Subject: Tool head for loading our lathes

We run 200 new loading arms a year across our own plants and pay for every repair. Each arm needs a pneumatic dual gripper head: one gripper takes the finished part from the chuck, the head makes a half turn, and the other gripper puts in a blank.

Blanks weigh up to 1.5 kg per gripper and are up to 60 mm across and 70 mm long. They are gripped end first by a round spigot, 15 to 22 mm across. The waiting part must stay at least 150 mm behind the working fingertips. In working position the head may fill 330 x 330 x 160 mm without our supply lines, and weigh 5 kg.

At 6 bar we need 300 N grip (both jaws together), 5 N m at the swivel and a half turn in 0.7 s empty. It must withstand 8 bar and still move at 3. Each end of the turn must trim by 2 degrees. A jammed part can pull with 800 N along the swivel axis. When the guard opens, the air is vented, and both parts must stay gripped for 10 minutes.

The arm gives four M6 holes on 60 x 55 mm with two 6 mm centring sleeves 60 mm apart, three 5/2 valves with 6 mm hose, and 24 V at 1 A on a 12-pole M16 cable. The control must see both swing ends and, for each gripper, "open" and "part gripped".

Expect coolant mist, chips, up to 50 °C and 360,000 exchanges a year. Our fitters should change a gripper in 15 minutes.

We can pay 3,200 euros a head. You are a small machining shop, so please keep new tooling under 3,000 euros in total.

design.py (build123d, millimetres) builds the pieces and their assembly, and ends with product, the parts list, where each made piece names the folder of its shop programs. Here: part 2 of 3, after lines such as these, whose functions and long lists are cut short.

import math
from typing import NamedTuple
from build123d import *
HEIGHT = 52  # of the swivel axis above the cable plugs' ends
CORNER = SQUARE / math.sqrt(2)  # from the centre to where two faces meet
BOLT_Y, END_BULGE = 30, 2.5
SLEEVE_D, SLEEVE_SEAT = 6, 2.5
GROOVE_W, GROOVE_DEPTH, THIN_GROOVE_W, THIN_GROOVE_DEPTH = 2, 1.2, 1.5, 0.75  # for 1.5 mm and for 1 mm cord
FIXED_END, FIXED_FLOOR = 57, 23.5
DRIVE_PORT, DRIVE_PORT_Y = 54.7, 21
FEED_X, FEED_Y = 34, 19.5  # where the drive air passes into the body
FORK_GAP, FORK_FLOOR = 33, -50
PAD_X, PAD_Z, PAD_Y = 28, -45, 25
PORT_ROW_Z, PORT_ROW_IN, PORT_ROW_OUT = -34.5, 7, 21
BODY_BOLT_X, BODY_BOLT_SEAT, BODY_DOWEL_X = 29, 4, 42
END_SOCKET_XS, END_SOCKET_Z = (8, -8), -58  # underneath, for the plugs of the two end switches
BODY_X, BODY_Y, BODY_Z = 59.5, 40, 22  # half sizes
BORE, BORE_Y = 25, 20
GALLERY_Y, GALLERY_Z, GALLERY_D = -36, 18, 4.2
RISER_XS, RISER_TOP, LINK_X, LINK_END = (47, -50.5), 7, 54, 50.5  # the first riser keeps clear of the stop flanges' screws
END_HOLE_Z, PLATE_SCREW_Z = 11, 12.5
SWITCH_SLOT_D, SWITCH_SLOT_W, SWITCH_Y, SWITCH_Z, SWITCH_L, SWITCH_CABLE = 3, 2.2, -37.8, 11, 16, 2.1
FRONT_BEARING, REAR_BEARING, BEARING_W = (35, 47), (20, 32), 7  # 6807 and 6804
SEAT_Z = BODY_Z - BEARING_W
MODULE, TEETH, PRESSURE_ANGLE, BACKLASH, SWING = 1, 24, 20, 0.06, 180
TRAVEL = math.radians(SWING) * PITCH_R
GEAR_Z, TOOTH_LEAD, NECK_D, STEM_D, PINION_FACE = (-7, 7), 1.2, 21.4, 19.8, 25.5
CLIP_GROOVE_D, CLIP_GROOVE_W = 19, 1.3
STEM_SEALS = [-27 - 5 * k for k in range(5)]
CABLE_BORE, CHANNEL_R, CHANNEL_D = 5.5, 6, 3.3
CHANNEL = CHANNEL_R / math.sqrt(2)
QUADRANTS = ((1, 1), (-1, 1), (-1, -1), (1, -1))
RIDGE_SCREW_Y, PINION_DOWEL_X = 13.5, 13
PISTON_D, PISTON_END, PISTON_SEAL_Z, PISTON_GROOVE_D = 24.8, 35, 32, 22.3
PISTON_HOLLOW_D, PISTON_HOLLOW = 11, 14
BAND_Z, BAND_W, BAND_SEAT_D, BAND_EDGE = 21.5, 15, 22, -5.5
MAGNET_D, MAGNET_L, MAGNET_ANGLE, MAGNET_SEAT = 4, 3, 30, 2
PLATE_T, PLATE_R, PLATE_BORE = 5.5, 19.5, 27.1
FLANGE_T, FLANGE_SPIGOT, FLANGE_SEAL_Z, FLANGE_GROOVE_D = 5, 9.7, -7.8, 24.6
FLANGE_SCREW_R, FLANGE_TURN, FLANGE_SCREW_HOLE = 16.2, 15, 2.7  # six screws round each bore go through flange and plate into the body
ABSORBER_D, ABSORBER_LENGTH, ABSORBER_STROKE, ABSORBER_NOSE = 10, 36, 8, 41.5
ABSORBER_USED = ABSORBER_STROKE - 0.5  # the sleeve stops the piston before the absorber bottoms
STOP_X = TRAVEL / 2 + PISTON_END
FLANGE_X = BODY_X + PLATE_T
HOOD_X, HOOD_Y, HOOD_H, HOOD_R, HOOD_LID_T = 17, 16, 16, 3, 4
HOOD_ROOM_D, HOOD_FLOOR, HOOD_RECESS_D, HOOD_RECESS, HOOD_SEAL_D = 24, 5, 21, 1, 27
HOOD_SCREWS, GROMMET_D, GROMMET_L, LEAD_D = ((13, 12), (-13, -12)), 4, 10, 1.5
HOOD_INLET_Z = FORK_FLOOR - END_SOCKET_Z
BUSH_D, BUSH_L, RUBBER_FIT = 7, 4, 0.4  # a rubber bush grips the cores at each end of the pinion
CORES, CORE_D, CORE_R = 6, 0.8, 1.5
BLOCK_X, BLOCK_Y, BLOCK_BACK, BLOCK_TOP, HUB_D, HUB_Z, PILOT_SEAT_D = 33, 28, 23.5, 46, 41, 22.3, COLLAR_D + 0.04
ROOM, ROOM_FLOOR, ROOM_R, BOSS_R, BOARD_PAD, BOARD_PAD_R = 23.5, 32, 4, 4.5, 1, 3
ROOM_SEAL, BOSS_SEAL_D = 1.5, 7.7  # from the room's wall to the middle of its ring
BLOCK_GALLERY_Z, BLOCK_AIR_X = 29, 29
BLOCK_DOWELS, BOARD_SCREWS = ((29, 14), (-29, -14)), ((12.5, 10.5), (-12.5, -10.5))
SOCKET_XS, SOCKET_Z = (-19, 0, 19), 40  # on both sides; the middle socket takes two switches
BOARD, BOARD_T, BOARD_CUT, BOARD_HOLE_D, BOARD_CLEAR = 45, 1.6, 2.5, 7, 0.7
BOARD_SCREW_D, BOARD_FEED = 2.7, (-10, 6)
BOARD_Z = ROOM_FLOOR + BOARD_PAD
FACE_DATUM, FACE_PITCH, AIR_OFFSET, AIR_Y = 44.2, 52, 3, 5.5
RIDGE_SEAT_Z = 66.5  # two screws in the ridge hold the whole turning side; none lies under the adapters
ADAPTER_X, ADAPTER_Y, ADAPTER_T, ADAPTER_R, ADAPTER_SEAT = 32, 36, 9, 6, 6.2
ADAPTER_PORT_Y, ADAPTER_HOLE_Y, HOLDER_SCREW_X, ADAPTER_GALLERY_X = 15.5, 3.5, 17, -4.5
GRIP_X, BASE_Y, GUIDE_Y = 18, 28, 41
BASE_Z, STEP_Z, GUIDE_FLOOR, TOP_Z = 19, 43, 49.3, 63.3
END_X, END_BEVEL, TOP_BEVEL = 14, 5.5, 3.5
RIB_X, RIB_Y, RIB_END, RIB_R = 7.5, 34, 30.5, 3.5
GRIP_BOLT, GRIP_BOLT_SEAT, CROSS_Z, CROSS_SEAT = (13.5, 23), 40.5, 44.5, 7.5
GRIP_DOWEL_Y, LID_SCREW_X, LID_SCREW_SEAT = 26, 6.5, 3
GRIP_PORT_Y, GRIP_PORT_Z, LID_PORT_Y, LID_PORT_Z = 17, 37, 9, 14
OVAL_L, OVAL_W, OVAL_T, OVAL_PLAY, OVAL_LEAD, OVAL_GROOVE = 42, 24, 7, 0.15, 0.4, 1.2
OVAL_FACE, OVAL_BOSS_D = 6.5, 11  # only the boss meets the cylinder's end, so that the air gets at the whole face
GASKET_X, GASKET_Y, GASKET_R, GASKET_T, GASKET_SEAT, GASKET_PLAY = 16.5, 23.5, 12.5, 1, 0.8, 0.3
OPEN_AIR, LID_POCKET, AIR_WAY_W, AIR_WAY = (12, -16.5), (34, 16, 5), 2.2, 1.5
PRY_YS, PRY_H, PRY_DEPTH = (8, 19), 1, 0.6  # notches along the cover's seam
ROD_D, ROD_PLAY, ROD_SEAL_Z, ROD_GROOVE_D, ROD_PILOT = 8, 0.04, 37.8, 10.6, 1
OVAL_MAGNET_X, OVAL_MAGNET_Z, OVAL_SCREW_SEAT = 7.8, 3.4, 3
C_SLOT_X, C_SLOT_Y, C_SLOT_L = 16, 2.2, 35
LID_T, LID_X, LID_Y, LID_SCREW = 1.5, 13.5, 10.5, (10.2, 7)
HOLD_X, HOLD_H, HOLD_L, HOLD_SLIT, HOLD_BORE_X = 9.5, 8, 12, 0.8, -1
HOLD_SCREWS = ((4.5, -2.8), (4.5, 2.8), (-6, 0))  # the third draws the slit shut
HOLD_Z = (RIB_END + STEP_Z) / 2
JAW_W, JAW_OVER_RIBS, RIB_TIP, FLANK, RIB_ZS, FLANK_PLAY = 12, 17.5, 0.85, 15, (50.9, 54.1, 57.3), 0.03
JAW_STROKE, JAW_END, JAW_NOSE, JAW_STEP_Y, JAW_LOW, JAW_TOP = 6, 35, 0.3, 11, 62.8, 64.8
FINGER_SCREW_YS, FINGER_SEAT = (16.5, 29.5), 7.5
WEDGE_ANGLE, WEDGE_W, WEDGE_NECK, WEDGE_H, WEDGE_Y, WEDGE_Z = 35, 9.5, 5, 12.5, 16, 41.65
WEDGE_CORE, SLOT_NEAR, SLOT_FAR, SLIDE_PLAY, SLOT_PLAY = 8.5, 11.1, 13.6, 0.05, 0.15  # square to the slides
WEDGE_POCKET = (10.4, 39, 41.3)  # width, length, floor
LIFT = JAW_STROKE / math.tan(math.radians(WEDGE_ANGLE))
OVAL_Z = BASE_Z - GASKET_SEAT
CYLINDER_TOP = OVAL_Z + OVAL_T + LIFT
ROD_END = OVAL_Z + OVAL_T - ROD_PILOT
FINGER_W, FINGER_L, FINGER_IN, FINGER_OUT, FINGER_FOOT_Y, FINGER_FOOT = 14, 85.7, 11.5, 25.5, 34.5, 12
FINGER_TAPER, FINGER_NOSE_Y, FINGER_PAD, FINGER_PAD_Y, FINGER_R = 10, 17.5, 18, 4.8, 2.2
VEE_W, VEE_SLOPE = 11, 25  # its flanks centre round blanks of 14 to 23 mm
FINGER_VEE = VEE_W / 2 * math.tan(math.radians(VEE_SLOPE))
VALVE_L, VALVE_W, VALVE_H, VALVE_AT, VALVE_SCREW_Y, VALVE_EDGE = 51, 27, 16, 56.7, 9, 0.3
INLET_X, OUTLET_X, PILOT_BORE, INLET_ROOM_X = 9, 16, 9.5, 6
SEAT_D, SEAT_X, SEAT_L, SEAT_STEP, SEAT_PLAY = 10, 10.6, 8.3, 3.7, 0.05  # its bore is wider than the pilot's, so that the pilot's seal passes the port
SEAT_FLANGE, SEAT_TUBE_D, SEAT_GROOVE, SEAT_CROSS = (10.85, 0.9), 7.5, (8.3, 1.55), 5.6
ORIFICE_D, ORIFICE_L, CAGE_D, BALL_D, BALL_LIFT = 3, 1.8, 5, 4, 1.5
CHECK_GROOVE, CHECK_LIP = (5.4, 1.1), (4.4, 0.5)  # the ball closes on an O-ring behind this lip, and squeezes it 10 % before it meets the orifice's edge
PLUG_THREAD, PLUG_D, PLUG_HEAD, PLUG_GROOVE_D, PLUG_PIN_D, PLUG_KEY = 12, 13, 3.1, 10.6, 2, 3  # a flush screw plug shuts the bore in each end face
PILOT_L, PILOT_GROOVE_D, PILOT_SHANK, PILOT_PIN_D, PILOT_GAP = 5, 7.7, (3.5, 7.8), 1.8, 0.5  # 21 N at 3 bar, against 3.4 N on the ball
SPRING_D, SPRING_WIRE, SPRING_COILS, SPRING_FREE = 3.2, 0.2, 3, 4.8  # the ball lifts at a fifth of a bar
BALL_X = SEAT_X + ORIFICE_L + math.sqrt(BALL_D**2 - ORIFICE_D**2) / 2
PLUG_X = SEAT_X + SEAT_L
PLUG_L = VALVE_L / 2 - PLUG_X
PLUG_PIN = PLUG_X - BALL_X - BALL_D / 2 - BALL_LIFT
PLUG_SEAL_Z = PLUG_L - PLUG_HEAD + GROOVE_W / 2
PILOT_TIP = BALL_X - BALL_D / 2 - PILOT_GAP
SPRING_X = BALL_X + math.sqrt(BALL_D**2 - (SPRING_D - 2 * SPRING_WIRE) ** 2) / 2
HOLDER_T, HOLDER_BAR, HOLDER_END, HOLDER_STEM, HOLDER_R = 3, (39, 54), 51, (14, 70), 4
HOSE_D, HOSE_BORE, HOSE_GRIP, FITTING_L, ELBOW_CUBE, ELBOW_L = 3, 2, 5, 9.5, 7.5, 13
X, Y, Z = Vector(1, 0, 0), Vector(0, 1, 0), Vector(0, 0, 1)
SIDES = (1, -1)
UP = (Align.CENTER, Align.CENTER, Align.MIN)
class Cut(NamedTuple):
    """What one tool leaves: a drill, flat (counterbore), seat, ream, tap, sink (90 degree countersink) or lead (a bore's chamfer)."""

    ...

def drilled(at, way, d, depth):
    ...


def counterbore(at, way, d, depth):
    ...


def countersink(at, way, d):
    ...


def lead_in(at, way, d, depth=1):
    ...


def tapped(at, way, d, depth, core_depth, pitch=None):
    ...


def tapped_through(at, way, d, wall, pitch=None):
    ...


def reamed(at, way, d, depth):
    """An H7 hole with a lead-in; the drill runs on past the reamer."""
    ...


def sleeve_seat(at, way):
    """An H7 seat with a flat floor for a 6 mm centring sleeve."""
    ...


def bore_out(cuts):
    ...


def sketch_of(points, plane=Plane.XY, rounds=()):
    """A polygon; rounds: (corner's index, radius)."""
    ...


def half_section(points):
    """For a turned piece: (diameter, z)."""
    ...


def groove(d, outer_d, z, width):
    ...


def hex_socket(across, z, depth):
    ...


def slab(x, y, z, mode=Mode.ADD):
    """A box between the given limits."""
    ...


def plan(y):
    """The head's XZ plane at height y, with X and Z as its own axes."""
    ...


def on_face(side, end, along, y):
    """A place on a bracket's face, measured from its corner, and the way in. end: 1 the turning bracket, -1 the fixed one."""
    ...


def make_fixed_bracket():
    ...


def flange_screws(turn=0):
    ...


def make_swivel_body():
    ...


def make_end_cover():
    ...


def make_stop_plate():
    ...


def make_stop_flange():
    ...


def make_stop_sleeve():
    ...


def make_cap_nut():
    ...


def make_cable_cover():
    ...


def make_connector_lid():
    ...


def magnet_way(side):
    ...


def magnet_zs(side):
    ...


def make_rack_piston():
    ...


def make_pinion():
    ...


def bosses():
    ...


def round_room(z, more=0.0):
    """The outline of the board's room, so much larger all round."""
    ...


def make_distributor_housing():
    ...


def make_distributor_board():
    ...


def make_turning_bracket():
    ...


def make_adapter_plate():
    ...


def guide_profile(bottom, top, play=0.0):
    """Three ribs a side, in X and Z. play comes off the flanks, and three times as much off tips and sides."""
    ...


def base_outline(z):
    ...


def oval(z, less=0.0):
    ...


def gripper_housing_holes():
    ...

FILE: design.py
def make_gripper_housing():
    with BuildPart() as housing:
        corners = [(GRIP_X, GUIDE_Y - END_BEVEL), (END_X, GUIDE_Y), (-END_X, GUIDE_Y), (-GRIP_X, GUIDE_Y - END_BEVEL)]
        extrude(sketch_of(corners + [(-x, -y) for x, y in corners], Plane.XY.offset(STEP_Z)), TOP_Z - STEP_Z, dir=Z)
        for side in SIDES:
            extrude(sketch_of([(side * GRIP_X, TOP_Z), (side * (GRIP_X - TOP_BEVEL), TOP_Z), (side * GRIP_X, TOP_Z - TOP_BEVEL)], plan(0)), GUIDE_Y, both=True, mode=Mode.SUBTRACT)
        extrude(base_outline(BASE_Z), STEP_Z - BASE_Z, dir=Z)
        slab((-GRIP_X, GRIP_X), (BASE_Y, RIB_Y), (RIB_END, STEP_Z), Mode.SUBTRACT)  # room for the sensor bracket
        extrude(sketch_of(guide_profile(GUIDE_FLOOR, TOP_Z + 1), plan(0)), GUIDE_Y, both=True, mode=Mode.SUBTRACT)
        with BuildSketch(Plane.XY.offset(WEDGE_POCKET[2])):
            RectangleRounded(*WEDGE_POCKET[:2], 3.2)
        extrude(amount=GUIDE_FLOOR - WEDGE_POCKET[2], mode=Mode.SUBTRACT)
        extrude(oval(BASE_Z), CYLINDER_TOP - BASE_Z, mode=Mode.SUBTRACT)
        chamfer(housing.faces().sort_by(Axis.Z)[0].inner_wires()[0].edges(), OVAL_LEAD)
        with Locations((0, 0, ROD_SEAL_Z)):
            Cylinder(ROD_GROOVE_D / 2, GROOVE_W, mode=Mode.SUBTRACT)
        for a, b in QUADRANTS:
            with BuildSketch(Plane.YZ.offset(a * C_SLOT_X)):
                with Locations((b * C_SLOT_Y, BASE_Z)):
                    SlotOverall(2 * C_SLOT_L, SWITCH_SLOT_W, rotation=90)
            extrude(amount=a * (GRIP_X - C_SLOT_X), mode=Mode.SUBTRACT)
        bore_out(gripper_housing_holes())
    return housing.part


def cylinder_cover_holes():
    cuts, through = [], BASE_Z - ADAPTER_T + 0.5
    for a, b in QUADRANTS:
        cuts += drilled((a * GRIP_BOLT[0], b * GRIP_BOLT[1], ADAPTER_T), Z, 4.3, through)
        screw = (a * LID_SCREW_X, b * GRIP_DOWEL_Y, ADAPTER_T)
        cuts += drilled(screw, Z, 2.8, through) + counterbore(screw, Z, 4.8, LID_SCREW_SEAT)
    for side in SIDES:
        cuts += reamed((0, side * GRIP_DOWEL_Y, ADAPTER_T), Z, 3, through)
        port = (-GRIP_X, side * LID_PORT_Y, LID_PORT_Z)  # spare ports of the opening chamber
        cuts += tapped(port, X, 5, 5.2, 6.5) + drilled(port, X, 2, GRIP_X - 5)
    return cuts


def air_way():
    """From the housing's opening passage into the cylinder."""
    with BuildSketch() as way:
        SlotCenterPoint((OPEN_AIR[0] * 0.7, OPEN_AIR[1] * 0.7), OPEN_AIR, AIR_WAY_W)
    return way.sketch


def make_cylinder_cover():
    with BuildPart() as cover:
        extrude(base_outline(ADAPTER_T), BASE_Z - ADAPTER_T, dir=Z)
        with BuildSketch(Plane.XY.offset(OVAL_Z)):
            RectangleRounded(2 * GASKET_X, 2 * GASKET_Y, GASKET_R)
        extrude(amount=GASKET_SEAT, mode=Mode.SUBTRACT)
        with BuildSketch(Plane.XY.offset(OVAL_Z)):
            SlotOverall(*LID_POCKET[:2], rotation=90)
        extrude(amount=-LID_POCKET[2], mode=Mode.SUBTRACT)
        extrude(Pos(0, 0, OVAL_Z) * air_way(), -AIR_WAY, mode=Mode.SUBTRACT)
        with BuildSketch(Plane.XY.offset(BASE_Z)):
            with GridLocations(2 * (GRIP_X - PRY_DEPTH + 1), sum(PRY_YS), 2, 2):
                SlotOverall(PRY_YS[1] - PRY_YS[0], 2, rotation=90)
        extrude(amount=-PRY_H, mode=Mode.SUBTRACT)
        bore_out(cylinder_cover_holes())
    return cover.part


def make_cover_gasket():
    with BuildPart() as gasket:
        with BuildSketch():
            x, y = GASKET_X - GASKET_PLAY, GASKET_Y - GASKET_PLAY  # three corners are cut back, so that the squeezed rubber has room
            add(sketch_of([(x, -y), (x, y), (-x, y), (-x, -y)], rounds=[(k, GASKET_R + 3 if k else GASKET_R - GASKET_PLAY) for k in range(4)]))
            add([oval(0, -2 * GASKET_PLAY), air_way()], mode=Mode.SUBTRACT)
        extrude(amount=GASKET_T)
    return gasket.part


def oval_piston_holes():
    cuts = drilled((0, 0, OVAL_T), -Z, 4.3, OVAL_T) + counterbore((0, 0, 0), Z, 7.5, OVAL_SCREW_SEAT)
    cuts += [Cut("seat", Vector(0, 0, OVAL_T), -Z, ROD_D, ROD_PILOT)]
    return cuts + [cut for side in SIDES for cut in counterbore((side * OVAL_MAGNET_X, 0, OVAL_FACE), -Z, MAGNET_D + 0.1, OVAL_FACE - OVAL_MAGNET_Z)]


def make_oval_piston():
    with BuildPart() as piston:
        extrude(oval(0, OVAL_PLAY), OVAL_FACE)
        chamfer(piston.faces().sort_by(Axis.Z)[-1].edges(), OVAL_LEAD)
        Cylinder(OVAL_BOSS_D / 2, OVAL_T, align=UP)
        extrude(oval(OVAL_T / 2) - oval(OVAL_T / 2, OVAL_GROOVE + OVAL_PLAY), GROOVE_W / 2, both=True, mode=Mode.SUBTRACT)
        bore_out(oval_piston_holes())
    return piston.part


def slide_plane(side, distance):
    """Parallel to the wedge's slide on that side, so far from the middle of the wedge's underside. Its X is the gripper's."""
    normal = Vector(0, side * math.cos(math.radians(WEDGE_ANGLE)), math.sin(math.radians(WEDGE_ANGLE)))
    return Plane(Vector(0, 0, WEDGE_Z) + normal * distance, x_dir=X, z_dir=normal)


def along_slide(side, near, far, x, mode=Mode.SUBTRACT):
    """A bar parallel to the slide, between two of its planes and two limits in X."""
    add(slide_plane(side, near) * Solid.make_box(x[1] - x[0], 80, far - near, Plane((x[0], -40, 0))), mode=mode)


def wedge_hook_holes():
    return tapped((0, 0, ROD_END), Z, 4, 8.5, 11)


def make_wedge_hook():
    with BuildPart() as wedge:
        slab((-WEDGE_W / 2, WEDGE_W / 2), (-WEDGE_Y, WEDGE_Y), (WEDGE_Z, WEDGE_Z + WEDGE_H))
        for side in SIDES:
            along_slide(side, SLOT_FAR - SLIDE_PLAY, 30, (-WEDGE_W, WEDGE_W))
            for x in ((WEDGE_NECK / 2, WEDGE_W), (-WEDGE_W, -WEDGE_NECK / 2)):
                along_slide(side, WEDGE_CORE, SLOT_NEAR + SLIDE_PLAY, x)
        rod = ROD_D - ROD_PLAY
        revolve(half_section([(0, ROD_END), (rod - 0.6, ROD_END), (rod, ROD_END + 0.3), (rod, WEDGE_Z), (0, WEDGE_Z)]), Axis.Z)
        bore_out(wedge_hook_holes())
    return wedge.part


def base_jaw_holes():
    return [cut for y in FINGER_SCREW_YS for cut in tapped((0, y, JAW_TOP), -Z, 4, 9.6, 11.5) + sleeve_seat((0, y, JAW_TOP), -Z)]


def make_base_jaw():
    with BuildPart() as jaw:
        extrude(sketch_of(guide_profile(GUIDE_FLOOR + 0.1, JAW_TOP, FLANK_PLAY), plan(JAW_NOSE)), JAW_END - JAW_NOSE, dir=Y)
        slab((-JAW_W, JAW_W), (0, JAW_STEP_Y), (JAW_LOW, JAW_TOP), Mode.SUBTRACT)  # passes under the guide cover
        along_slide(1, -10, WEDGE_CORE + SLOT_PLAY, (-JAW_W, JAW_W))
        along_slide(1, WEDGE_CORE, SLOT_FAR, (-WEDGE_NECK / 2 - SLOT_PLAY, WEDGE_NECK / 2 + SLOT_PLAY))
        along_slide(1, SLOT_NEAR, SLOT_FAR, (-WEDGE_W / 2 - SLOT_PLAY, WEDGE_W / 2 + SLOT_PLAY))
        bore_out(base_jaw_holes())
    return jaw.part


def guide_cover_holes():
    places = [(a * LID_SCREW[0], b * LID_SCREW[1], LID_T) for a, b in QUADRANTS]
    return [cut for at in places for cut in drilled(at, -Z, 2.4, LID_T + 0.5) + countersink(at, -Z, 4.5)]


def make_guide_cover():
    with BuildPart() as cover:
        with BuildSketch():
            RectangleRounded(2 * LID_X, 2 * LID_Y, 1)
        extrude(amount=LID_T)
        bore_out(guide_cover_holes())
    return cover.part


def sensor_bracket_holes():
    cuts = drilled((HOLD_BORE_X, HOLD_H / 2, HOLD_L / 2), -Z, 4, HOLD_L + 0.5)
    for x, z in HOLD_SCREWS:
        cuts += drilled((x, HOLD_H, z), -Y, 2.2, HOLD_H + 0.5) + counterbore((x, HOLD_H, z), -Y, 4, 2)
    return cuts


def make_sensor_bracket():
    with BuildPart() as bracket:
        with BuildSketch(plan(HOLD_H)):
            RectangleRounded(2 * HOLD_X, HOLD_L, 1)
        extrude(amount=HOLD_H)
        slab((-HOLD_X, HOLD_BORE_X), ((HOLD_H - HOLD_SLIT) / 2, (HOLD_H + HOLD_SLIT) / 2), (-HOLD_L, HOLD_L), Mode.SUBTRACT)
        bore_out(sensor_bracket_holes())
    return bracket.part


def finger_holes():
    cuts = []
    for y, top in zip(FINGER_SCREW_YS, (FINGER_L, FINGER_FOOT + FINGER_R)):
        cuts += counterbore((0, y, top), -Z, 7.5, top - FINGER_SEAT) + drilled((0, y, 0), Z, 4.3, FINGER_SEAT + 0.5) + sleeve_seat((0, y, 0), Z)
    return cuts


def make_finger():
    pad = FINGER_L - FINGER_PAD
    outline = [(FINGER_IN, 0), (FINGER_FOOT_Y, 0), (FINGER_FOOT_Y, FINGER_FOOT), (FINGER_OUT, FINGER_FOOT), (FINGER_OUT, FINGER_L - FINGER_TAPER),
               (FINGER_NOSE_Y, FINGER_L), (FINGER_PAD_Y, FINGER_L), (FINGER_PAD_Y, pad), (FINGER_IN, pad)]
    with BuildPart() as finger:
        extrude(sketch_of(outline, Plane.YZ, [(3, FINGER_R), (4, FINGER_R), (8, FINGER_R)]), FINGER_W / 2, both=True)
        vee = [(-VEE_W / 2, FINGER_PAD_Y), (VEE_W / 2, FINGER_PAD_Y), (0, FINGER_PAD_Y + FINGER_VEE)]
        extrude(sketch_of(vee, Plane.XY.offset(pad)), FINGER_PAD, dir=Z, mode=Mode.SUBTRACT)
        bore_out(finger_holes())
    return finger.part


# ---------------------------------------------------------------- the valves


def holder_screws():
    """Over the adapters' top edges; the holder's X is the head's, its Y points back along the swivel axis."""
    at, way = on_face(1, 1, FACE_DATUM + HOLDER_SCREW_X, 0)
    at -= way * (ADAPTER_T / 2)
    return [(side * at.X, -at.Z) for side in SIDES]


def valve_holder_holes():
    cuts = [cut for x, y in holder_screws() for cut in drilled((x, y, HOLDER_T), -Z, 3.4, HOLDER_T + 0.5)]
    return cuts + [cut for side in SIDES for cut in tapped_through((side * VALVE_SCREW_Y, -VALVE_AT, HOLDER_T), -Z, 3, HOLDER_T)]


def make_valve_holder():
    (back, front), (stem, tip) = HOLDER_BAR, HOLDER_STEM
    face = CORNER + ADAPTER_T * math.sqrt(2)
    half = [(HOLDER_END - 5, -back), (HOLDER_END, -back - 5), (HOLDER_END, HOLDER_END - face), (face - front, -front), (stem, -front), (stem, -tip)]
    with BuildPart() as holder:
        outline = half + [(-x, y) for x, y in half[::-1]]
        extrude(sketch_of(outline, rounds=[(k, HOLDER_R) for k in (4, 5, 6, 7)]), HOLDER_T, dir=Z)
        bore_out(valve_holder_holes())
    return holder.part


def valve_body_holes():
    cuts = reamed((-VALVE_L / 2, 0, 0), X, PILOT_BORE, VALVE_L / 2 + INLET_ROOM_X + 1)[:2]
    for side in SIDES:
        end, step, inward = X * side * VALVE_L / 2, SEAT_X + SEAT_STEP, -side * X
        cuts += [Cut("seat", end, inward, PLUG_D, PLUG_HEAD), Cut("seat", X * side * step, inward, SEAT_D, step - INLET_ROOM_X)]
        cuts += counterbore(end, inward, PLUG_THREAD - 1, VALVE_L / 2 - step) + [Cut("tap", end, inward, PLUG_THREAD, PLUG_L + 1.6, 1)]
        cuts += lead_in(end, inward, PLUG_D + 0.6) + lead_in(X * side * step, inward, SEAT_D + 0.4, 2) + lead_in(X * side * INLET_ROOM_X, inward, PILOT_BORE + 0.4, 2)
        for x, way in ((side * INLET_X, Y), (side * OUTLET_X, -Y)):
            port = X * x - way * (VALVE_W / 2)
            cuts += tapped(port, way, 5, 5.2, 6.5) + drilled(port, way, 2.5, VALVE_W / 2 - 2)
        screw = (0, side * VALVE_SCREW_Y, VALVE_H / 2)
        cuts += drilled(screw, -Z, 3.4, VALVE_H + 0.5) + countersink(screw, -Z, 6.8)
    return cuts


def make_valve_body():
    with BuildPart() as body:
        Box(VALVE_L, VALVE_W, VALVE_H)
        chamfer(body.edges().filter_by(Axis.Z, reverse=True), VALVE_EDGE)
        bore_out(valve_body_holes())
    return body.part


def valve_seat_outline():
    d, (flange, thick) = SEAT_D - SEAT_PLAY, SEAT_FLANGE
    return [(d - 0.4, 0), (d, 0.2), (d, SEAT_STEP), (flange, SEAT_STEP), (flange, SEAT_STEP + thick), (SEAT_TUBE_D, SEAT_STEP + thick), (SEAT_TUBE_D, SEAT_L)]


def valve_seat_holes():
    return [cut for side in SIDES for cut in drilled((0, side * SEAT_TUBE_D / 2, SEAT_CROSS), -side * Y, 1.8, 2)]


def make_valve_seat():
    (room, wide), (lip, thick) = CHECK_GROOVE, CHECK_LIP
    inside = [(CAGE_D, SEAT_L), (CAGE_D, ORIFICE_L + wide + thick), (lip, ORIFICE_L + wide + thick), (lip, ORIFICE_L + wide), (room, ORIFICE_L + wide), (room, ORIFICE_L), (ORIFICE_D, ORIFICE_L)]
    with BuildPart() as seat:
        revolve(half_section([(ORIFICE_D, 0), *valve_seat_outline(), *inside]), Axis.Z)
        groove(SEAT_GROOVE[0], SEAT_D, SEAT_GROOVE[1], THIN_GROOVE_W)
        bore_out(valve_seat_holes())
    return seat.part


def valve_plug_outline():
    head, under = PLUG_D - 0.1, PLUG_SEAL_Z + GROOVE_W / 2
    return [(PLUG_PIN_D, -PLUG_PIN), (PLUG_PIN_D, 0), (PLUG_THREAD - 1.2, 0), (PLUG_THREAD, 0.6), (PLUG_THREAD, under), (head, under), (head, PLUG_L)]


def make_valve_plug():
    with BuildPart() as plug:
        revolve(half_section([(0, -PLUG_PIN), *valve_plug_outline(), (0, PLUG_L)]), Axis.Z)
        groove(PLUG_GROOVE_D, PLUG_D, PLUG_SEAL_Z, GROOVE_W)
        bore_out(drilled((0, 0, PLUG_L), -Z, PLUG_KEY, PLUG_KEY + 1))
        hex_socket(PLUG_KEY, PLUG_L, PLUG_KEY)
    return plug.part


def pilot_outline():
    (shank, shank_end), d = PILOT_SHANK, PILOT_BORE - 0.06
    half = [(d, PILOT_L / 2 - 0.3), (d - 0.6, PILOT_L / 2), (shank, PILOT_L / 2), (shank, shank_end), (PILOT_PIN_D, shank_end), (PILOT_PIN_D, PILOT_TIP)]
    return [(a, -z) for a, z in half[::-1]] + half


def make_pilot_piston():
    with BuildPart() as piston:
        revolve(half_section([(0, -PILOT_TIP), *pilot_outline(), (0, PILOT_TIP)]), Axis.Z)
        groove(PILOT_GROOVE_D, PILOT_BORE, 0, THIN_GROOVE_W)
    return piston.part


def make_ring(bore, outside, length):
    with BuildPart() as ring:
        Cylinder(outside / 2, length, align=UP)
        Cylinder(bore / 2, length, align=UP, mode=Mode.SUBTRACT)
    return ring.part


def make_valve_spring():
    return make_ring(SPRING_D - 2 * SPRING_WIRE, SPRING_D, PLUG_X - SPRING_X)


# ---------------------------------------------------------------- bought parts

HEADS = {2: (3.8, 1.5), 2.5: (4.5, 2), 3: (5.5, 2.5), 4: (7, 3), 5: (8.5, 4), 6: (10, 5)}  # ISO 4762: head and key


def make_cap_screw(d, length):
    head, key = HEADS[d]
    with BuildPart() as screw:
        revolve(half_section([(0, -length), (0.8 * d, -length), (d, 0.1 * d - length), (d, 0), (head, 0), (head, 0.9 * d), (head - 0.2 * d, d), (0, d)]), Axis.Z)
        hex_socket(key, d, 0.55 * d)
    return screw.part


def make_sunk_screw(d, length):
    with BuildPart() as screw:
        revolve(half_section([(0, -length), (d, -length), (d, -0.62 * d), (2.24 * d, 0), (0, 0)]), Axis.Z)
        hex_socket({2: 1.3, 2.5: 1.5, 3: 2}[d], 0, 0.45 * d)
    return screw.part


def make_button_screw():
    with BuildPart() as screw:
        revolve(half_section([(0, -8), (3, -8), (3, 0), (5.7, 0), (5.7, 0.3), (4.6, 1.1), (2.8, 1.65), (0, 1.65)]), Axis.Z)
        hex_socket(2, 1.65, 1)
    return screw.part


def make_set_screw(d, length):
    with BuildPart() as screw:
        revolve(half_section([(0, -length), (0.76 * d, -length), (d, 0.12 * d - length), (d, 0), (0, 0)]), Axis.Z)
        hex_socket(d / 2, 0, 0.4 * length)
    return screw.part


def make_pin(d, length):
    with BuildPart() as pin:
        Cylinder(d / 2, length, align=UP)
        chamfer(pin.edges().filter_by(GeomType.CIRCLE), 0.2)
    return pin.part


def make_ball():
    with BuildPart() as ball:
        Sphere(BALL_D / 2)
    return ball.part


def make_o_ring(bore, cord):
    with BuildPart() as ring:
        Torus((bore + cord) / 2, cord / 2)
    return ring.part


def make_laid_ring(outline, cord):
    """An O-ring as it lies in a groove that isn't round."""
    path = outline.wire()
    with BuildPart() as seal:
        with BuildSketch(Plane(path @ 0, z_dir=path % 0)):
            Circle(cord / 2)
        sweep(path=path)
    return seal.part


def make_guide_band():
    with BuildPart() as band:
        with BuildSketch():
            Circle(BORE / 2 - 0.02)
            Circle(BAND_SEAT_D / 2, mode=Mode.SUBTRACT)
            with Locations((0, BAND_EDGE)):
                Rectangle(BORE, BORE, align=(Align.CENTER, Align.MAX), mode=Mode.SUBTRACT)
        extrude(amount=BAND_W / 2 - 0.1, both=True)
        for z in magnet_zs(0):  # the magnets key it
            bore_out(counterbore((0, 0, z), magnet_way(1), MAGNET_D + 0.1, BORE))
    return band.part


def make_circlip():
    inner, lug, wide, gap = CLIP_GROOVE_D / 2, 4, 2.6, 3.6
    with BuildPart() as ring:
        with BuildSketch():
            with Locations((0, 0.2 * wide)):
                Circle(inner + 0.8 * wide)
            with Locations((0, -0.6 * inner)):
                Rectangle(gap + 2 * lug, inner + lug, align=(Align.CENTER, Align.MAX))
            Circle(inner + lug, mode=Mode.INTERSECT)
            Circle(inner, mode=Mode.SUBTRACT)
            Rectangle(gap, 2 * inner, align=(Align.CENTER, Align.MAX), mode=Mode.SUBTRACT)
            with Locations((-3.8, -10.9), (3.8, -10.9)):
                Circle(1, mode=Mode.SUBTRACT)
        extrude(amount=1.2)
    return ring.part


def make_absorber_body():
    with BuildPart() as body:
        Cylinder(ABSORBER_D / 2, ABSORBER_LENGTH, align=UP)
        chamfer(body.edges().filter_by(GeomType.CIRCLE), 0.5)
        bore_out(counterbore((0, 0, 0), Z, 3.3, 8) + counterbore((0, 0, 8), Z, 6, 4 + ABSORBER_STROKE))
        hex_socket(4, ABSORBER_LENGTH, 3)
    return body.part


def make_absorber_rod():
    """Extended, in its body's coordinates."""
    tip = STOP_X - PISTON_HOLLOW - ABSORBER_USED - ABSORBER_NOSE
    with BuildPart() as rod:
        revolve(half_section([(0, tip), (3.2, tip), (3.2, 8), (5.9, 8), (5.9, 12), (0, 12)]), Axis.Z)
    return rod.part


def make_port_plug():
    with BuildPart() as plug:
        revolve(half_section([(0, -3.5), (5, -3.5), (5, 0), (9, 0), (9, 2.3), (8.2, 2.7), (0, 2.7)]), Axis.Z)
        hex_socket(3, 2.7, 2.2)
    return plug.part


def make_straight_fitting(d=8, length=FITTING_L, hose=HOSE_D, grip=HOSE_GRIP):
    collar = [(d, length - 2.9), (d - 0.8, length - 2.3), (d - 2.4, length - 2.3), (d - 2.4, length - 1.5), (d - 0.4, length - 1.5), (d - 0.4, length)]
    with BuildPart() as fitting:
        revolve(half_section([(0, -4), (5, -4), (5, 0), (d, 0), *collar, (0, length)]), Axis.Z)
        with BuildSketch():
            RegularPolygon((d + 1) / 2, 6, major_radius=False)
        extrude(amount=3.6)
        bore_out(counterbore((0, 0, length), -Z, hose, grip) + counterbore((0, 0, -4), Z, HOSE_BORE, length))
        hex_socket(HOSE_BORE, length - grip, 3)
    return fitting.part


def make_elbow(cube=ELBOW_CUBE, reach=ELBOW_L, hose=HOSE_D, head=3, knob=0, blanked=False):
    """A banjo elbow on an M5 stud; the hose comes from +X."""
    with BuildPart() as elbow:
        Box(cube, cube, cube, align=UP)
        chamfer(elbow.edges().filter_by(Axis.X), 0.6)
        with Locations((0, 0, -4)):
            Cylinder(2.5, 4, align=UP)
        with BuildSketch(Plane.XY.offset(cube)):
            RegularPolygon(3, 6, major_radius=False)
        extrude(amount=head)
        if knob:
            with Locations((0, 0, cube + head)):
                Cylinder(4, knob, align=UP)
        for start, end, d in ((0, reach - 2, cube - 0.6), (reach - 2, reach - 1.2, cube - 2), (reach - 1.2, reach, cube - 0.3)):
            with BuildSketch(Plane.YZ.offset(start)):
                with Locations((0, cube / 2)):
                    Circle(d / 2)
            extrude(amount=end - start)
        mouth = Vector(reach, 0, cube / 2)
        bore_out(counterbore(mouth, -X, hose, HOSE_GRIP) + counterbore((0, 0, -4), Z, 2.4, 4 + cube / 2 + 1.4))
        if not blanked:
            bore_out(counterbore(mouth, -X, HOSE_BORE, reach))
    return elbow.part


def make_hose(start, corners, end):
    """Between two fittings, each given by its mouth, the way out of it and the run to the first corner. Every corner is rounded as widely as its legs allow."""
    (a, out_a, run_a), (b, out_b, run_b) = start, end
    points = [a, a + out_a * run_a, *map(Vector, corners), b + out_b * run_b, b]
    legs = [q - p for p, q in zip(points, points[1:])]
    turns = [0] + [math.tan(math.radians(p.get_angle(q)) / 2) for p, q in zip(legs, legs[1:])] + [0]
    with BuildLine() as path:
        last = a - out_a * HOSE_GRIP
        for k in range(1, len(legs)):
            reach = 0.95 * turns[k] * min(legs[k - 1].length / (turns[k - 1] + turns[k]), legs[k].length / (turns[k] + turns[k + 1]))
            bend, after = points[k] - legs[k - 1].normalized() * reach, points[k] + legs[k].normalized() * reach
            Line(last, bend)
            TangentArc(bend, after, tangent=legs[k - 1])
            last = after
        Line(last, b - out_b * HOSE_GRIP)
    with BuildPart() as hose:
        with BuildSketch(Plane(a - out_a * HOSE_GRIP, z_dir=out_a)):
            Circle(HOSE_D / 2)
            Circle(HOSE_BORE / 2, mode=Mode.SUBTRACT)
        sweep(path=path.wire())
    return hose.part


def make_switch():
    """Its flats pass the slot's neck; a quarter turn and its clamp hold it."""
    with BuildPart() as switch:
        add(make_pin(SWITCH_SLOT_D - 0.04, SWITCH_L))
        Box(SWITCH_SLOT_W - 0.1, SWITCH_SLOT_D, SWITCH_L, align=UP, mode=Mode.INTERSECT)
    return switch.part


def core_places(radius, turn=0):
    return [(radius * math.cos(math.radians(a + turn)), radius * math.sin(math.radians(a + turn))) for a in range(0, 360, 360 // CORES)]


def make_core_bush():
    with BuildPart() as bush:
        with BuildSketch():
            Circle((BUSH_D + RUBBER_FIT) / 2)
            with Locations(*core_places(CORE_R)):
                Circle(CORE_D / 2, mode=Mode.SUBTRACT)
        extrude(amount=BUSH_L)
    return bush.part


def make_m8_socket():
    with BuildPart() as socket:
        revolve(half_section([(0, -7), (4, -7), (4, -4.5), (8, -4.5), (8, 0), (10, 0), (10, 7), (8, 7), (8, 2), (0, 2)]), Axis.Z)
        with BuildSketch():
            RegularPolygon(5.5, 6, major_radius=False)
        extrude(amount=2)
    return socket.part


def make_m8_plug(tail=4):
    with BuildPart() as plug:
        revolve(half_section([(0, -4.5), (8, -4.5), (8, 0), (9.6, 0), (9.6, 5), (8, 5), (7, 14), (tail, 17), (0, 17)]), Axis.Z)
    return plug.part


def make_m16_connector():
    with BuildPart() as connector:
        revolve(half_section([(0, -6), (9, -6), (9, -4), (16, -4), (16, 0), (18, 0), (18, 3), (16, 3), (16, 9), (13, 9), (13, 4), (0, 4)]), Axis.Z)
        with BuildSketch():
            RegularPolygon(9.5, 6, major_radius=False)
        extrude(amount=2.5)
        with BuildSketch(Plane.XY.offset(4)):
            with PolarLocations(4.4, 9):
                Circle(0.5)
            with PolarLocations(1.6, 3):
                Circle(0.5)
        extrude(amount=4)
    return connector.part


# ---------------------------------------------------------------- places


def facing(at, way, x_dir=None):
    return Plane(Vector(at), x_dir=x_dir, z_dir=way).location


def copies(name, *numbers):
    return [f"{name}-{k}" for k in numbers]


def every(name, count, first=1):
    return copies(name, *range(first, first + count))


def spot(place, at=(0, 0, 0)):
    return (place * Pos(at)).position


def heading(place, way=Z):
    return spot(place, way) - spot(place)


CENTRE = Pos(0, 0, HEIGHT)
HEAD = CENTRE * facing((0, 0, 0), (1, -1, 0), (1, 1, 0))
DECK = CENTRE * Rot(0, 0, 45)
GRIPS = [HEAD * Pos(on_face(side, 1, FACE_DATUM, 0)[0]) * Rot(0, side * 45, 0) for side in (-1, 1)]  # A and B
HALVES = (Pos(), Rot(0, 0, 180))
ADAPTERS = [grip * half for grip, half in zip(GRIPS, HALVES)]
JAWS = [grip * half for grip in GRIPS for half in HALVES]
CYLINDERS = [HEAD * facing((0, side * BORE_Y, 0), X, -side * Z) for side in SIDES]  # upper and lower; Z toward the stops, teeth toward -Y
PISTONS = [cylinder * Pos(0, 0, -side * TRAVEL / 2) for cylinder, side in zip(CYLINDERS, SIDES)]
PLATE = HEAD * facing((BODY_X, 0, 0), X, -Z)
FLANGES = [cylinder * Pos(0, 0, FLANGE_X) * Rot(0, 0, side * FLANGE_TURN) for cylinder, side in zip(CYLINDERS, SIDES)]
HOOD = HEAD * facing((0, 0, FORK_FLOOR), -Z, X)
HOOD_TOP = HOOD * Pos(0, 0, HOOD_H + HOOD_LID_T)
VALVE_BASE = ADAPTER_Y + HOLDER_T
VALVES = [DECK * Pos(0, -VALVE_AT, VALVE_BASE + level * VALVE_H) * Rot(0, 0, turn) for level, turn in ((0.5, 90), (1.5, -90))]  # lower and upper
CHECKS = [valve * facing((0, 0, 0), side * X, Z) for valve in VALVES for side in SIDES]
SOCKETS = [HEAD * facing((x, side * BLOCK_Y, SOCKET_Z), side * Y, X) for side in SIDES for x in SOCKET_XS]
END_SOCKETS = [HEAD * facing((x, -FIXED_FLOOR, END_SOCKET_Z), -Y, X) for x in END_SOCKET_XS]
SINGLE_SOCKETS, TWIN_SOCKETS = [SOCKETS[k] for k in (0, 2, 3, 5)] + END_SOCKETS, SOCKETS[1::3]
PLUGS, (TWIN_PLUG,), SOCKET_CAPS = ([at * Pos(0, 0, 7) for at in used] for used in (SINGLE_SOCKETS[2:], TWIN_SOCKETS[1:], SOCKETS[:3]))
# Switches 1 and 2 stand midway between a pair of rack magnets at 180 degrees and at 0. Switches 3 and 4 report a gripper open; 5 and 6, about half stroke, a part gripped.
# Each one's X points out of its slot.
SWITCHES = [HEAD * facing((side * (BAND_Z - TRAVEL / 2) - SWITCH_L / 2, SWITCH_Y, side * SWITCH_Z), X, -Y) for side in SIDES]
SWITCHES += [grip * Pos(C_SLOT_X, y, OVAL_Z + OVAL_MAGNET_Z + lift + (MAGNET_L - SWITCH_L) / 2) for y, lift in ((-C_SLOT_Y, LIFT), (C_SLOT_Y, LIFT / 2)) for grip in GRIPS]
SUPPLIES = [HEAD * facing((x, -PAD_Y, PORT_ROW_Z), -Y, X) for x in (-PORT_ROW_OUT, PORT_ROW_IN, -PORT_ROW_IN, PORT_ROW_OUT)]
THROTTLES = [HEAD * facing(on_face(1, -1, DRIVE_PORT, side * DRIVE_PORT_Y)[0], X - Z, X + Z) for side in (-1, 1)]  # A and B
INLETS = [valve * facing((side * INLET_X, -VALVE_W / 2, 0), -Y, X) for valve in VALVES for side in SIDES]
OUTLETS = [valve * facing((side * OUTLET_X, VALVE_W / 2, 0), Y, X) for valve in VALVES for side in SIDES]
ADAPTER_ELBOWS, SPARE_ELBOWS = ([grip * facing((a * ADAPTER_X, b * ADAPTER_PORT_Y, ADAPTER_T / 2), a * X, Z) for grip in GRIPS for b in SIDES] for a in (-1, 1))
GRIPPER_ELBOWS, GRIPPER_PLUGS = ([grip * facing((a * out * GRIP_X, b * GRIP_PORT_Y, GRIP_PORT_Z), a * out * X, b * Y) for grip, out in zip(GRIPS, (-1, 1)) for b in SIDES] for a in SIDES)
LID_PORTS = [grip * facing((-GRIP_X, b * LID_PORT_Y, LID_PORT_Z), -X, b * Y) for grip in GRIPS for b in SIDES]


def mouth(place, run, elbow=False):
    """Of a fitting, from the head's centre; the way out of it; how far the hose runs that way."""
    at, way = ((ELBOW_L, 0, ELBOW_CUBE / 2), X) if elbow else ((0, 0, FITTING_L), Z)
    return spot(place, at) - spot(CENTRE), heading(place, way), run


# Adapter A feeds gripper B through the upper valve; adapter B feeds gripper A through the lower one.
HOSES = [
    (mouth(INLETS[3], 27), [(-6, -79, 48), (-9, -92, 24)], mouth(ADAPTER_ELBOWS[0], 8, True)),
    (mouth(INLETS[2], 18), [(1, -92, 58), (-8, -97, 36), (-10, -95, -9)], mouth(ADAPTER_ELBOWS[1], 9, True)),
    (mouth(OUTLETS[0], 12), [(-2, -92, 48)], mouth(GRIPPER_ELBOWS[0], 11, True)),
    (mouth(OUTLETS[1], 46), [(-3, -115, 32), (-3, -115, -37.5)], mouth(GRIPPER_ELBOWS[1], 7.5, True)),  # the last bend is eased to 7 mm, so that it does not kink
    (mouth(INLETS[0], 10), [(66, -16, 39), (72, -34, 38), (86, -49, 34)], mouth(ADAPTER_ELBOWS[2], 13.5, True)),
    (mouth(INLETS[1], 9.5), [(85, -42, 40), (96, -54, 14)], mouth(ADAPTER_ELBOWS[3], 15, True)),
    (mouth(OUTLETS[2], 14), [(88, -11, 55)], mouth(GRIPPER_ELBOWS[2], 12, True)),
    (mouth(OUTLETS[3], 21), [(86, 7, 42), (80, 4, -40)], mouth(GRIPPER_ELBOWS[3], 10, True)),
]

HOSE_ENDS = [(4, 1), (3, 2), (5, 5), (6, 6), (1, 3), (2, 4), (7, 7), (8, 8)]  # each hose's straight fitting and elbow

if __name__ == "__main__":
    piston, band, end_cover, flange, sleeve, cap = make_rack_piston(), make_guide_band(), make_end_cover(), make_stop_flange(), make_stop_sleeve(), make_cap_nut()
    absorber, absorber_rod = make_absorber_body(), make_absorber_rod()
    adapter, housing, cylinder_cover, gasket, oval_piston = make_adapter_plate(), make_gripper_housing(), make_cylinder_cover(), make_cover_gasket(), make_oval_piston()
    wedge, jaw, guide_cover, sensor_bracket, finger = make_wedge_hook(), make_base_jaw(), make_guide_cover(), make_sensor_bracket(), make_finger()
    oval_seal, core_bush = make_laid_ring(oval(0, OVAL_PLAY + OVAL_GROOVE - 0.75), 1.5), make_core_bush()
    valve, valve_seat, valve_plug, pilot, spring, ball = make_valve_body(), make_valve_seat(), make_valve_plug(), make_pilot_piston(), make_valve_spring(), make_ball()
    port_plug, fitting, elbow, blanked_elbow, throttle = make_port_plug(), make_straight_fitting(), make_elbow(), make_elbow(blanked=True), make_elbow(10, 18, 6, knob=4)
    socket, m8_plug, switch, centring = make_m8_socket(), make_m8_plug(), make_switch(), make_ring(4.3, SLEEVE_D, 2 * SLEEVE_SEAT - 0.2)
    magnet, button, grommet = make_pin(MAGNET_D, MAGNET_L), make_button_screw(), make_ring(LEAD_D + 0.1, GROMMET_D + RUBBER_FIT, GROMMET_L)
    supply_fitting, socket_cap = make_straight_fitting(10, 15, 6, 10), make_set_screw(8, 4.5)
    CAP_SCREWS = ((6, 35), (6, 10), (5, 50), (4, 40), (4, 16), (4, 10), (2.5, 12), (2.5, 5), (2, 10))
    SUNK_SCREWS = {"Flange screw": (2.5, 16), "Guide cover screw": (2, 5), "Valve screw": (3, 35), "Lid screw": (3, 25)}
    O_RINGS = {"Piston seal": (22, 1.5), "Stem seal": (17, 1.5), "End cover seal": (32, 1.5), "Flange seal": (24, 1.5), "Cap nut seal": (16, 1.5), "Passage seal": (3, 1),
               "Adapter seal": (6, 1.5), "Rod seal": (8, 1.5), "Pilot seal": (7.5, 1), "Check seal": (3.5, 1), "Seat seal": (8, 1), "Plug seal": (10.5, 1.5),
               "Cable cover seal": (26, 1), "Boss seal": (5.5, 1)}
    screw = {size: make_cap_screw(*size) for size in CAP_SCREWS}
    seal = {name: make_o_ring(*size) for name, size in O_RINGS.items()}
    sunk = {name: make_sunk_screw(*size) for name, size in SUNK_SCREWS.items()}
    grub = {d: make_set_screw(d, length) for d, length in ((3, 3), (4, 4), (5, 4))}
    dowel = {size: make_pin(*size) for size in ((4, 12), (3, 8), (3, 16))}
    SUNK_RING, SUNK_THIN_RING = GROOVE_DEPTH / 2, THIN_GROOVE_DEPTH / 2

    assembly = Compound(children=[
        HEAD * make_fixed_bracket(),  # Fixed bracket-1
        HEAD * make_swivel_body(),  # Swivel body-1
        *[at * piston for at in PISTONS],  # Rack piston
        *[at * Pos(0, 0, side * PISTON_SEAL_Z) * seal["Piston seal"] for at in PISTONS for side in SIDES],  # Piston seal
        *[at * Rot(0, turn, 0) * Pos(0, 0, BAND_Z) * band for at in PISTONS for turn in (0, 180)],  # Guide band
        *[at * facing(magnet_way(s) * (BAND_SEAT_D / 2 - MAGNET_SEAT) + Z * z, magnet_way(s)) * magnet for at in PISTONS for s in SIDES for z in magnet_zs(s)],  # Rack magnet
        HEAD * make_pinion(),  # Pinion-1
        HEAD * Pos(0, 0, SEAT_Z) * make_ring(FRONT_BEARING[0], 38.8, BEARING_W),  # Front bearing inner ring-1
        HEAD * Pos(0, 0, SEAT_Z) * make_ring(39, FRONT_BEARING[1], BEARING_W),  # Front bearing outer ring-1
        HEAD * Pos(0, 0, -BODY_Z) * make_ring(REAR_BEARING[0], 23.8, BEARING_W),  # Rear bearing inner ring-1
        HEAD * Pos(0, 0, -BODY_Z) * make_ring(24.3, REAR_BEARING[1], BEARING_W),  # Rear bearing outer ring-1
        HEAD * Pos(0, 0, -BODY_Z - 1.2) * make_circlip(),  # Circlip-1
        *[HEAD * Pos(0, 0, z) * seal["Stem seal"] for z in STEM_SEALS],  # Stem seal
        *[HEAD * facing((a * CHANNEL, b * CHANNEL, FORK_FLOOR), -Z) * grub[4] for a, b in QUADRANTS],  # Gallery plug M4
        *[HEAD * facing((BODY_X - 0.1, side * FEED_Y, -GALLERY_Z), X) * grub[4] for side in SIDES],  # Gallery plug M4
        *[at * facing((0, 0, -BODY_X), -Z) * end_cover for at in CYLINDERS],  # End cover
        *[at * Pos(0, 0, SUNK_RING - BODY_X) * seal["End cover seal"] for at in CYLINDERS],  # End cover seal
        *[HEAD * facing((a * BODY_X, GALLERY_Y, b * GALLERY_Z), a * X) * port_plug for a, b in QUADRANTS],  # Port plug
        *[HEAD * facing((x, -BODY_Y, side * GALLERY_Z), -Y) * port_plug for side, x in zip(SIDES, RISER_XS)],  # Port plug
        *[HEAD * facing((side * x, PAD_Y, PORT_ROW_Z), Y) * port_plug for side in SIDES for x in (PORT_ROW_IN, PORT_ROW_OUT)],  # Port plug
        PLATE * make_stop_plate(),  # Stop plate-1
        *[PLATE * Pos(side * PLATE_SCREW_Z, 0, PLATE_T) * screw[4, 16] for side in SIDES],  # Screw M4x16
        *[at * flange for at in FLANGES],  # Stop flange
        *[at * Pos(0, 0, FLANGE_SEAL_Z) * seal["Flange seal"] for at in FLANGES],  # Flange seal
        *[at * Pos(x, y, FLANGE_T - 0.05) * sunk["Flange screw"] for at in FLANGES for x, y in flange_screws()],  # Flange screw
        *[at * Pos(0, 0, STOP_X) * sleeve for at in CYLINDERS],  # Stop sleeve
        *[at * Pos(0, 0, ABSORBER_NOSE) * absorber for at in CYLINDERS],  # Shock absorber
        *[at * Pos(0, 0, ABSORBER_NOSE + pushed) * absorber_rod for at, pushed in zip(CYLINDERS, (0, ABSORBER_USED))],  # Absorber rod
        *[at * Pos(0, 0, FLANGE_X + FLANGE_T - SUNK_RING) * seal["Cap nut seal"] for at in CYLINDERS],  # Cap nut seal
        *[at * Pos(0, 0, FLANGE_X + FLANGE_T) * cap for at in CYLINDERS],  # Cap nut
        *[HEAD * Pos(side * BODY_DOWEL_X, 0, -BODY_Z - 6) * dowel[4, 12] for side in SIDES],  # Dowel 4x12
        *[HEAD * Pos(FEED_X, side * FEED_Y, -BODY_Z - SUNK_THIN_RING) * seal["Passage seal"] for side in SIDES],  # Passage seal
        *[HEAD * facing((side * BODY_BOLT_X, 0, FORK_FLOOR + BODY_BOLT_SEAT), -Z) * screw[6, 35] for side in SIDES],  # Screw M6x35
        *[at * throttle for at in THROTTLES],  # Throttle valve
        *[at * supply_fitting for at in SUPPLIES],  # Supply fitting
        *[at * fitting for at in INLETS + OUTLETS],  # Straight fitting
        HOOD * make_cable_cover(),  # Cable cover-1
        *[HOOD * Pos(0, 0, z) * seal["Cable cover seal"] for z in (SUNK_THIN_RING, HOOD_H - SUNK_THIN_RING)],  # Cable cover seal
        HOOD * Pos(0, 0, HOOD_H) * make_connector_lid(),  # Connector lid-1
        *[HOOD_TOP * Pos(x, -y, -0.04) * sunk["Lid screw"] for x, y in HOOD_SCREWS],  # Lid screw
        HOOD_TOP * make_m16_connector(),  # M16 connector-1
        *[HOOD * facing((x, HOOD_Y, HOOD_INLET_Z), -Y) * grommet for x in END_SOCKET_XS],  # Cable grommet
        *[at * core_bush for at in (HOOD * Pos(0, 0, HOOD_RECESS), HEAD * Pos(0, 0, ROOM_FLOOR - BUSH_L) * Rot(0, 0, SWING / 2))],  # Core bush
        HEAD * Pos(0, 0, FORK_FLOOR) * make_ring(CABLE_BORE - 1, CABLE_BORE - 0.1, ROOM_FLOOR - BUSH_L - FORK_FLOOR),  # Cable liner-1
        *[at * switch for at in SWITCHES],  # Magnetic switch
        HEAD * make_distributor_housing(),  # Distributor housing-1
        *[HEAD * Pos(side * PINION_DOWEL_X, 0, PINION_FACE - 5) * dowel[3, 8] for side in SIDES],  # Dowel 3x8
        *[HEAD * Pos(x, y, BLOCK_TOP - 4) * dowel[3, 8] for x, y in BLOCK_DOWELS],  # Dowel 3x8
        *[HEAD * Pos(a * CHANNEL, b * CHANNEL, PINION_FACE + SUNK_THIN_RING) * seal["Passage seal"] for a, b in QUADRANTS],  # Passage seal
        *[HEAD * Pos(a * BLOCK_AIR_X, b * CHANNEL, BLOCK_TOP - SUNK_THIN_RING) * seal["Passage seal"] for a, b in QUADRANTS],  # Passage seal
        *[HEAD * facing((a * BLOCK_X, b * CHANNEL, BLOCK_GALLERY_Z), a * X) * grub[3] for a, b in QUADRANTS],  # Gallery plug M3
        HEAD * Pos(0, 0, BOARD_Z) * make_distributor_board(),  # Distributor board-1
        *[HEAD * Pos(x, y, BOARD_Z + BOARD_T) * screw[2.5, 5] for x, y in BOARD_SCREWS],  # Board screw
        HEAD * make_laid_ring(round_room(BLOCK_TOP - SUNK_THIN_RING, ROOM_SEAL), 1),  # Room seal-1
        *[HEAD * Pos(x, y, BLOCK_TOP - SUNK_THIN_RING) * seal["Boss seal"] for x, y in bosses()],  # Boss seal
        *[at * socket for at in SINGLE_SOCKETS],  # M8 socket
        *[at * socket for at in TWIN_SOCKETS],  # M8 twin socket
        *[at * m8_plug for at in PLUGS],  # M8 plug
        TWIN_PLUG * make_m8_plug(6),  # M8 twin plug-1
        *[at * socket_cap for at in SOCKET_CAPS],  # Socket cap
        HEAD * make_turning_bracket(),  # Turning bracket-1
        *[HEAD * Pos(0, side * RIDGE_SCREW_Y, RIDGE_SEAT_Z) * screw[5, 50] for side in SIDES],  # Screw M5x50
        *[at * adapter for at in ADAPTERS],  # Adapter plate
        *[at * Pos(0, side * BOLT_Y, -SLEEVE_SEAT) * centring for at in GRIPS for side in SIDES],  # Centring sleeve
        *[at * Pos(-AIR_OFFSET, side * AIR_Y, SUNK_RING) * seal["Adapter seal"] for at in ADAPTERS for side in SIDES],  # Adapter seal
        *[at * facing((ADAPTER_GALLERY_X, side * ADAPTER_Y, ADAPTER_T / 2), side * Y) * grub[3] for at in ADAPTERS for side in SIDES],  # Gallery plug M3
        *[at * Pos(a * FACE_PITCH / 2, b * BOLT_Y, ADAPTER_T - ADAPTER_SEAT) * screw[6, 10] for at in GRIPS for a, b in QUADRANTS],  # Screw M6x10
        *[at * housing for at in GRIPS],  # Gripper housing
        *[at * cylinder_cover for at in GRIPS],  # Cylinder cover
        *[at * Pos(0, 0, OVAL_Z) * gasket for at in GRIPS],  # Cover gasket
        *[at * Pos(0, side * GRIP_DOWEL_Y, ADAPTER_T - 2.3) * dowel[3, 16] for at in GRIPS for side in SIDES],  # Dowel 3x16
        *[at * facing((a * LID_SCREW_X, b * GRIP_DOWEL_Y, ADAPTER_T + LID_SCREW_SEAT), -Z) * screw[2.5, 12] for at in GRIPS for a, b in QUADRANTS],  # Cover screw
        *[at * Pos(a * GRIP_BOLT[0], b * GRIP_BOLT[1], GRIP_BOLT_SEAT) * screw[4, 40] for at in GRIPS for a, b in QUADRANTS],  # Screw M4x40
        *[at * Pos(0, 0, OVAL_Z) * oval_piston for at in GRIPS],  # Oval piston
        *[at * Pos(0, 0, OVAL_Z + OVAL_T / 2) * oval_seal for at in GRIPS],  # Oval seal
        *[at * Pos(side * OVAL_MAGNET_X, 0, OVAL_Z + OVAL_MAGNET_Z) * magnet for at in GRIPS for side in SIDES],  # Gripper magnet
        *[at * facing((0, 0, OVAL_Z + OVAL_SCREW_SEAT), -Z) * screw[4, 10] for at in GRIPS],  # Piston screw
        *[at * Pos(0, 0, ROD_SEAL_Z) * seal["Rod seal"] for at in GRIPS],  # Rod seal
        *[at * wedge for at in GRIPS],  # Wedge hook
        *[at * jaw for at in JAWS],  # Base jaw
        *[at * Pos(0, 0, TOP_Z) * guide_cover for at in GRIPS],  # Guide cover
        *[at * Pos(a * LID_SCREW[0], b * LID_SCREW[1], TOP_Z + LID_T) * sunk["Guide cover screw"] for at in GRIPS for a, b in QUADRANTS],  # Guide cover screw
        *[at * Pos(0, BASE_Y, HOLD_Z) * sensor_bracket for at in GRIPS],  # Sensor bracket
        *[at * facing((x, BASE_Y + HOLD_H - 2, HOLD_Z + z), Y) * screw[2, 10] for at in GRIPS for x, z in HOLD_SCREWS],  # Bracket screw
        *[at * Pos(0, 0, JAW_TOP) * finger for at in JAWS],  # Finger
        *[at * Pos(0, y, JAW_TOP - SLEEVE_SEAT) * centring for at in JAWS for y in FINGER_SCREW_YS],  # Centring sleeve
        *[at * Pos(0, y, JAW_TOP + FINGER_SEAT) * screw[4, 16] for at in JAWS for y in FINGER_SCREW_YS],  # Screw M4x16
        *[at * elbow for at in ADAPTER_ELBOWS + GRIPPER_ELBOWS],  # Elbow fitting
        *[at * blanked_elbow for at in SPARE_ELBOWS + LID_PORTS[2:]],  # Blanked elbow
        *[at * grub[5] for at in GRIPPER_PLUGS + LID_PORTS[:2]],  # Gallery plug M5
        DECK * Pos(0, 0, ADAPTER_Y) * make_valve_holder(),  # Valve holder-1
        *[DECK * Pos(x, y, VALVE_BASE) * button for x, y in holder_screws()],  # Holder screw
        *[at * valve for at in VALVES],  # Valve body
        *[VALVES[1] * Pos(0, side * VALVE_SCREW_Y, VALVE_H / 2 - 0.04) * sunk["Valve screw"] for side in SIDES],  # Valve screw
        *[at * pilot for at in CHECKS[::2]],  # Pilot piston
        *[at * seal["Pilot seal"] for at in CHECKS[::2]],  # Pilot seal
        *[at * Pos(0, 0, SEAT_X) * valve_seat for at in CHECKS],  # Valve seat
        *[at * Pos(0, 0, SEAT_X + SEAT_GROOVE[1]) * seal["Seat seal"] for at in CHECKS],  # Seat seal
        *[at * Pos(0, 0, SEAT_X + ORIFICE_L + 0.5) * seal["Check seal"] for at in CHECKS],  # Check seal
        *[at * Pos(0, 0, BALL_X) * ball for at in CHECKS],  # Check ball
        *[at * Pos(0, 0, SPRING_X) * spring for at in CHECKS],  # Valve spring
        *[at * Pos(0, 0, PLUG_X) * valve_plug for at in CHECKS],  # Valve plug
        *[at * Pos(0, 0, PLUG_X + PLUG_SEAL_Z) * seal["Plug seal"] for at in CHECKS],  # Plug seal
        CENTRE * make_hose(*HOSES[0]),  # Hose A upper-1
        CENTRE * make_hose(*HOSES[1]),  # Hose A lower-1
        CENTRE * make_hose(*HOSES[2]),  # Hose A shut-1
        CENTRE * make_hose(*HOSES[3]),  # Hose A open-1
        CENTRE * make_hose(*HOSES[4]),  # Hose B upper-1
        CENTRE * make_hose(*HOSES[5]),  # Hose B lower-1
        CENTRE * make_hose(*HOSES[6]),  # Hose B shut-1
        CENTRE * make_hose(*HOSES[7]),  # Hose B open-1
    ])

    def made(name, material, finish, **more):
        return {name: {"folder": name.lower().replace(" ", "_"), "material": material, "finish": finish, **more}}

    def bought(name, what, finish, material, grams, *threads, **more):
        return {name: {"bought": what, "finish": finish, "material": material, "grams": grams, **({"threads": list(threads)} if threads else {}), **more}}

    def thread(male, d, pitch, start, end, at=(0, 0)):
        return {"male": male, "d": d, "pitch": pitch, "from": [*at, start], "to": [*at, end]}

    def put(names, place=None, way=Z, travel=30, **more):
        return {"put": [names] if isinstance(names, str) else names, **({"from": heading(place, way), "travel": travel} if place else {}), **more}

    def each(names, places, way=Z, travel=20):
        return [put(name, place, way, travel) for name, place in zip(names, places)]

    def dropped_in(k):
        at = SWITCHES[k - 1]
        return put(f"Magnetic switch-{k}", at, X, 8, turn={"at": spot(at), "axis": heading(at), "angle": 90})

    def slide(name, on, moves, place, way, limits, **more):
        return {"name": name, "type": "slide", "on": on, "moves": moves, "at": spot(place), "axis": heading(place, way), "range": limits, **more}

    def lead(body, place, at, way):
        return [body, spot(place, at), heading(place, Vector(way))]

    def core(k):
        """From its pin in the M16 connector, through both bushes, to its pin in the board's plug."""
        pin, fixed, turning = core_places(CORE_R + 0.7)[k], core_places(CORE_R)[k], core_places(CORE_R, SWING / 2)[k]
        header = (BOARD_FEED[0] + (k - 1) % CORES - (CORES - 1) / 2, BOARD_FEED[1])
        across = Vector(*header) - Vector(*turning)
        return [lead("frame", HEAD, (*pin, FORK_FLOOR - CONNECTOR_BACK), Z), lead("frame", HEAD, (*fixed, FORK_FLOOR - HOOD_FLOOR), Z), lead("frame", HEAD, (*fixed, FORK_FLOOR), Z),
                lead("head", HEAD, (*turning, ROOM_FLOOR - BUSH_L - 1), Z), lead("head", HEAD, (*turning, BOARD_Z + 4), Z),
                lead("head", HEAD, Vector(*turning, BLOCK_TOP - 2) + across / 2, across), lead("head", HEAD, (*header, BOARD_Z + 4), -Z), lead("head", HEAD, (*header, BOARD_Z + BOARD_T), -Z)]

    def end_switch_lead(k):
        """Back under the body and beside the supply fittings, to its plug."""
        side, x, run = SIDES[k], END_SOCKET_XS[k], (24, 20)[k]
        return [lead("frame", SWITCHES[k], (0, 0, SWITCH_L), Z), lead("frame", HEAD, (run, -BODY_Y - 2.5, side * SWITCH_Z), X - Y * 0.3), lead("frame", HEAD, (run + 11, -BODY_Y - 6, -BODY_Z - 8), -Z - Y * 0.3),
                lead("frame", HEAD, (x + 10, -61 - 2.5 * k, END_SOCKET_Z + 2), -X - Z * 0.3), lead("frame", PLUGS[k + 2], (0, 0, 20), -Z), lead("frame", PLUGS[k + 2], (0, 0, 17), -Z)]
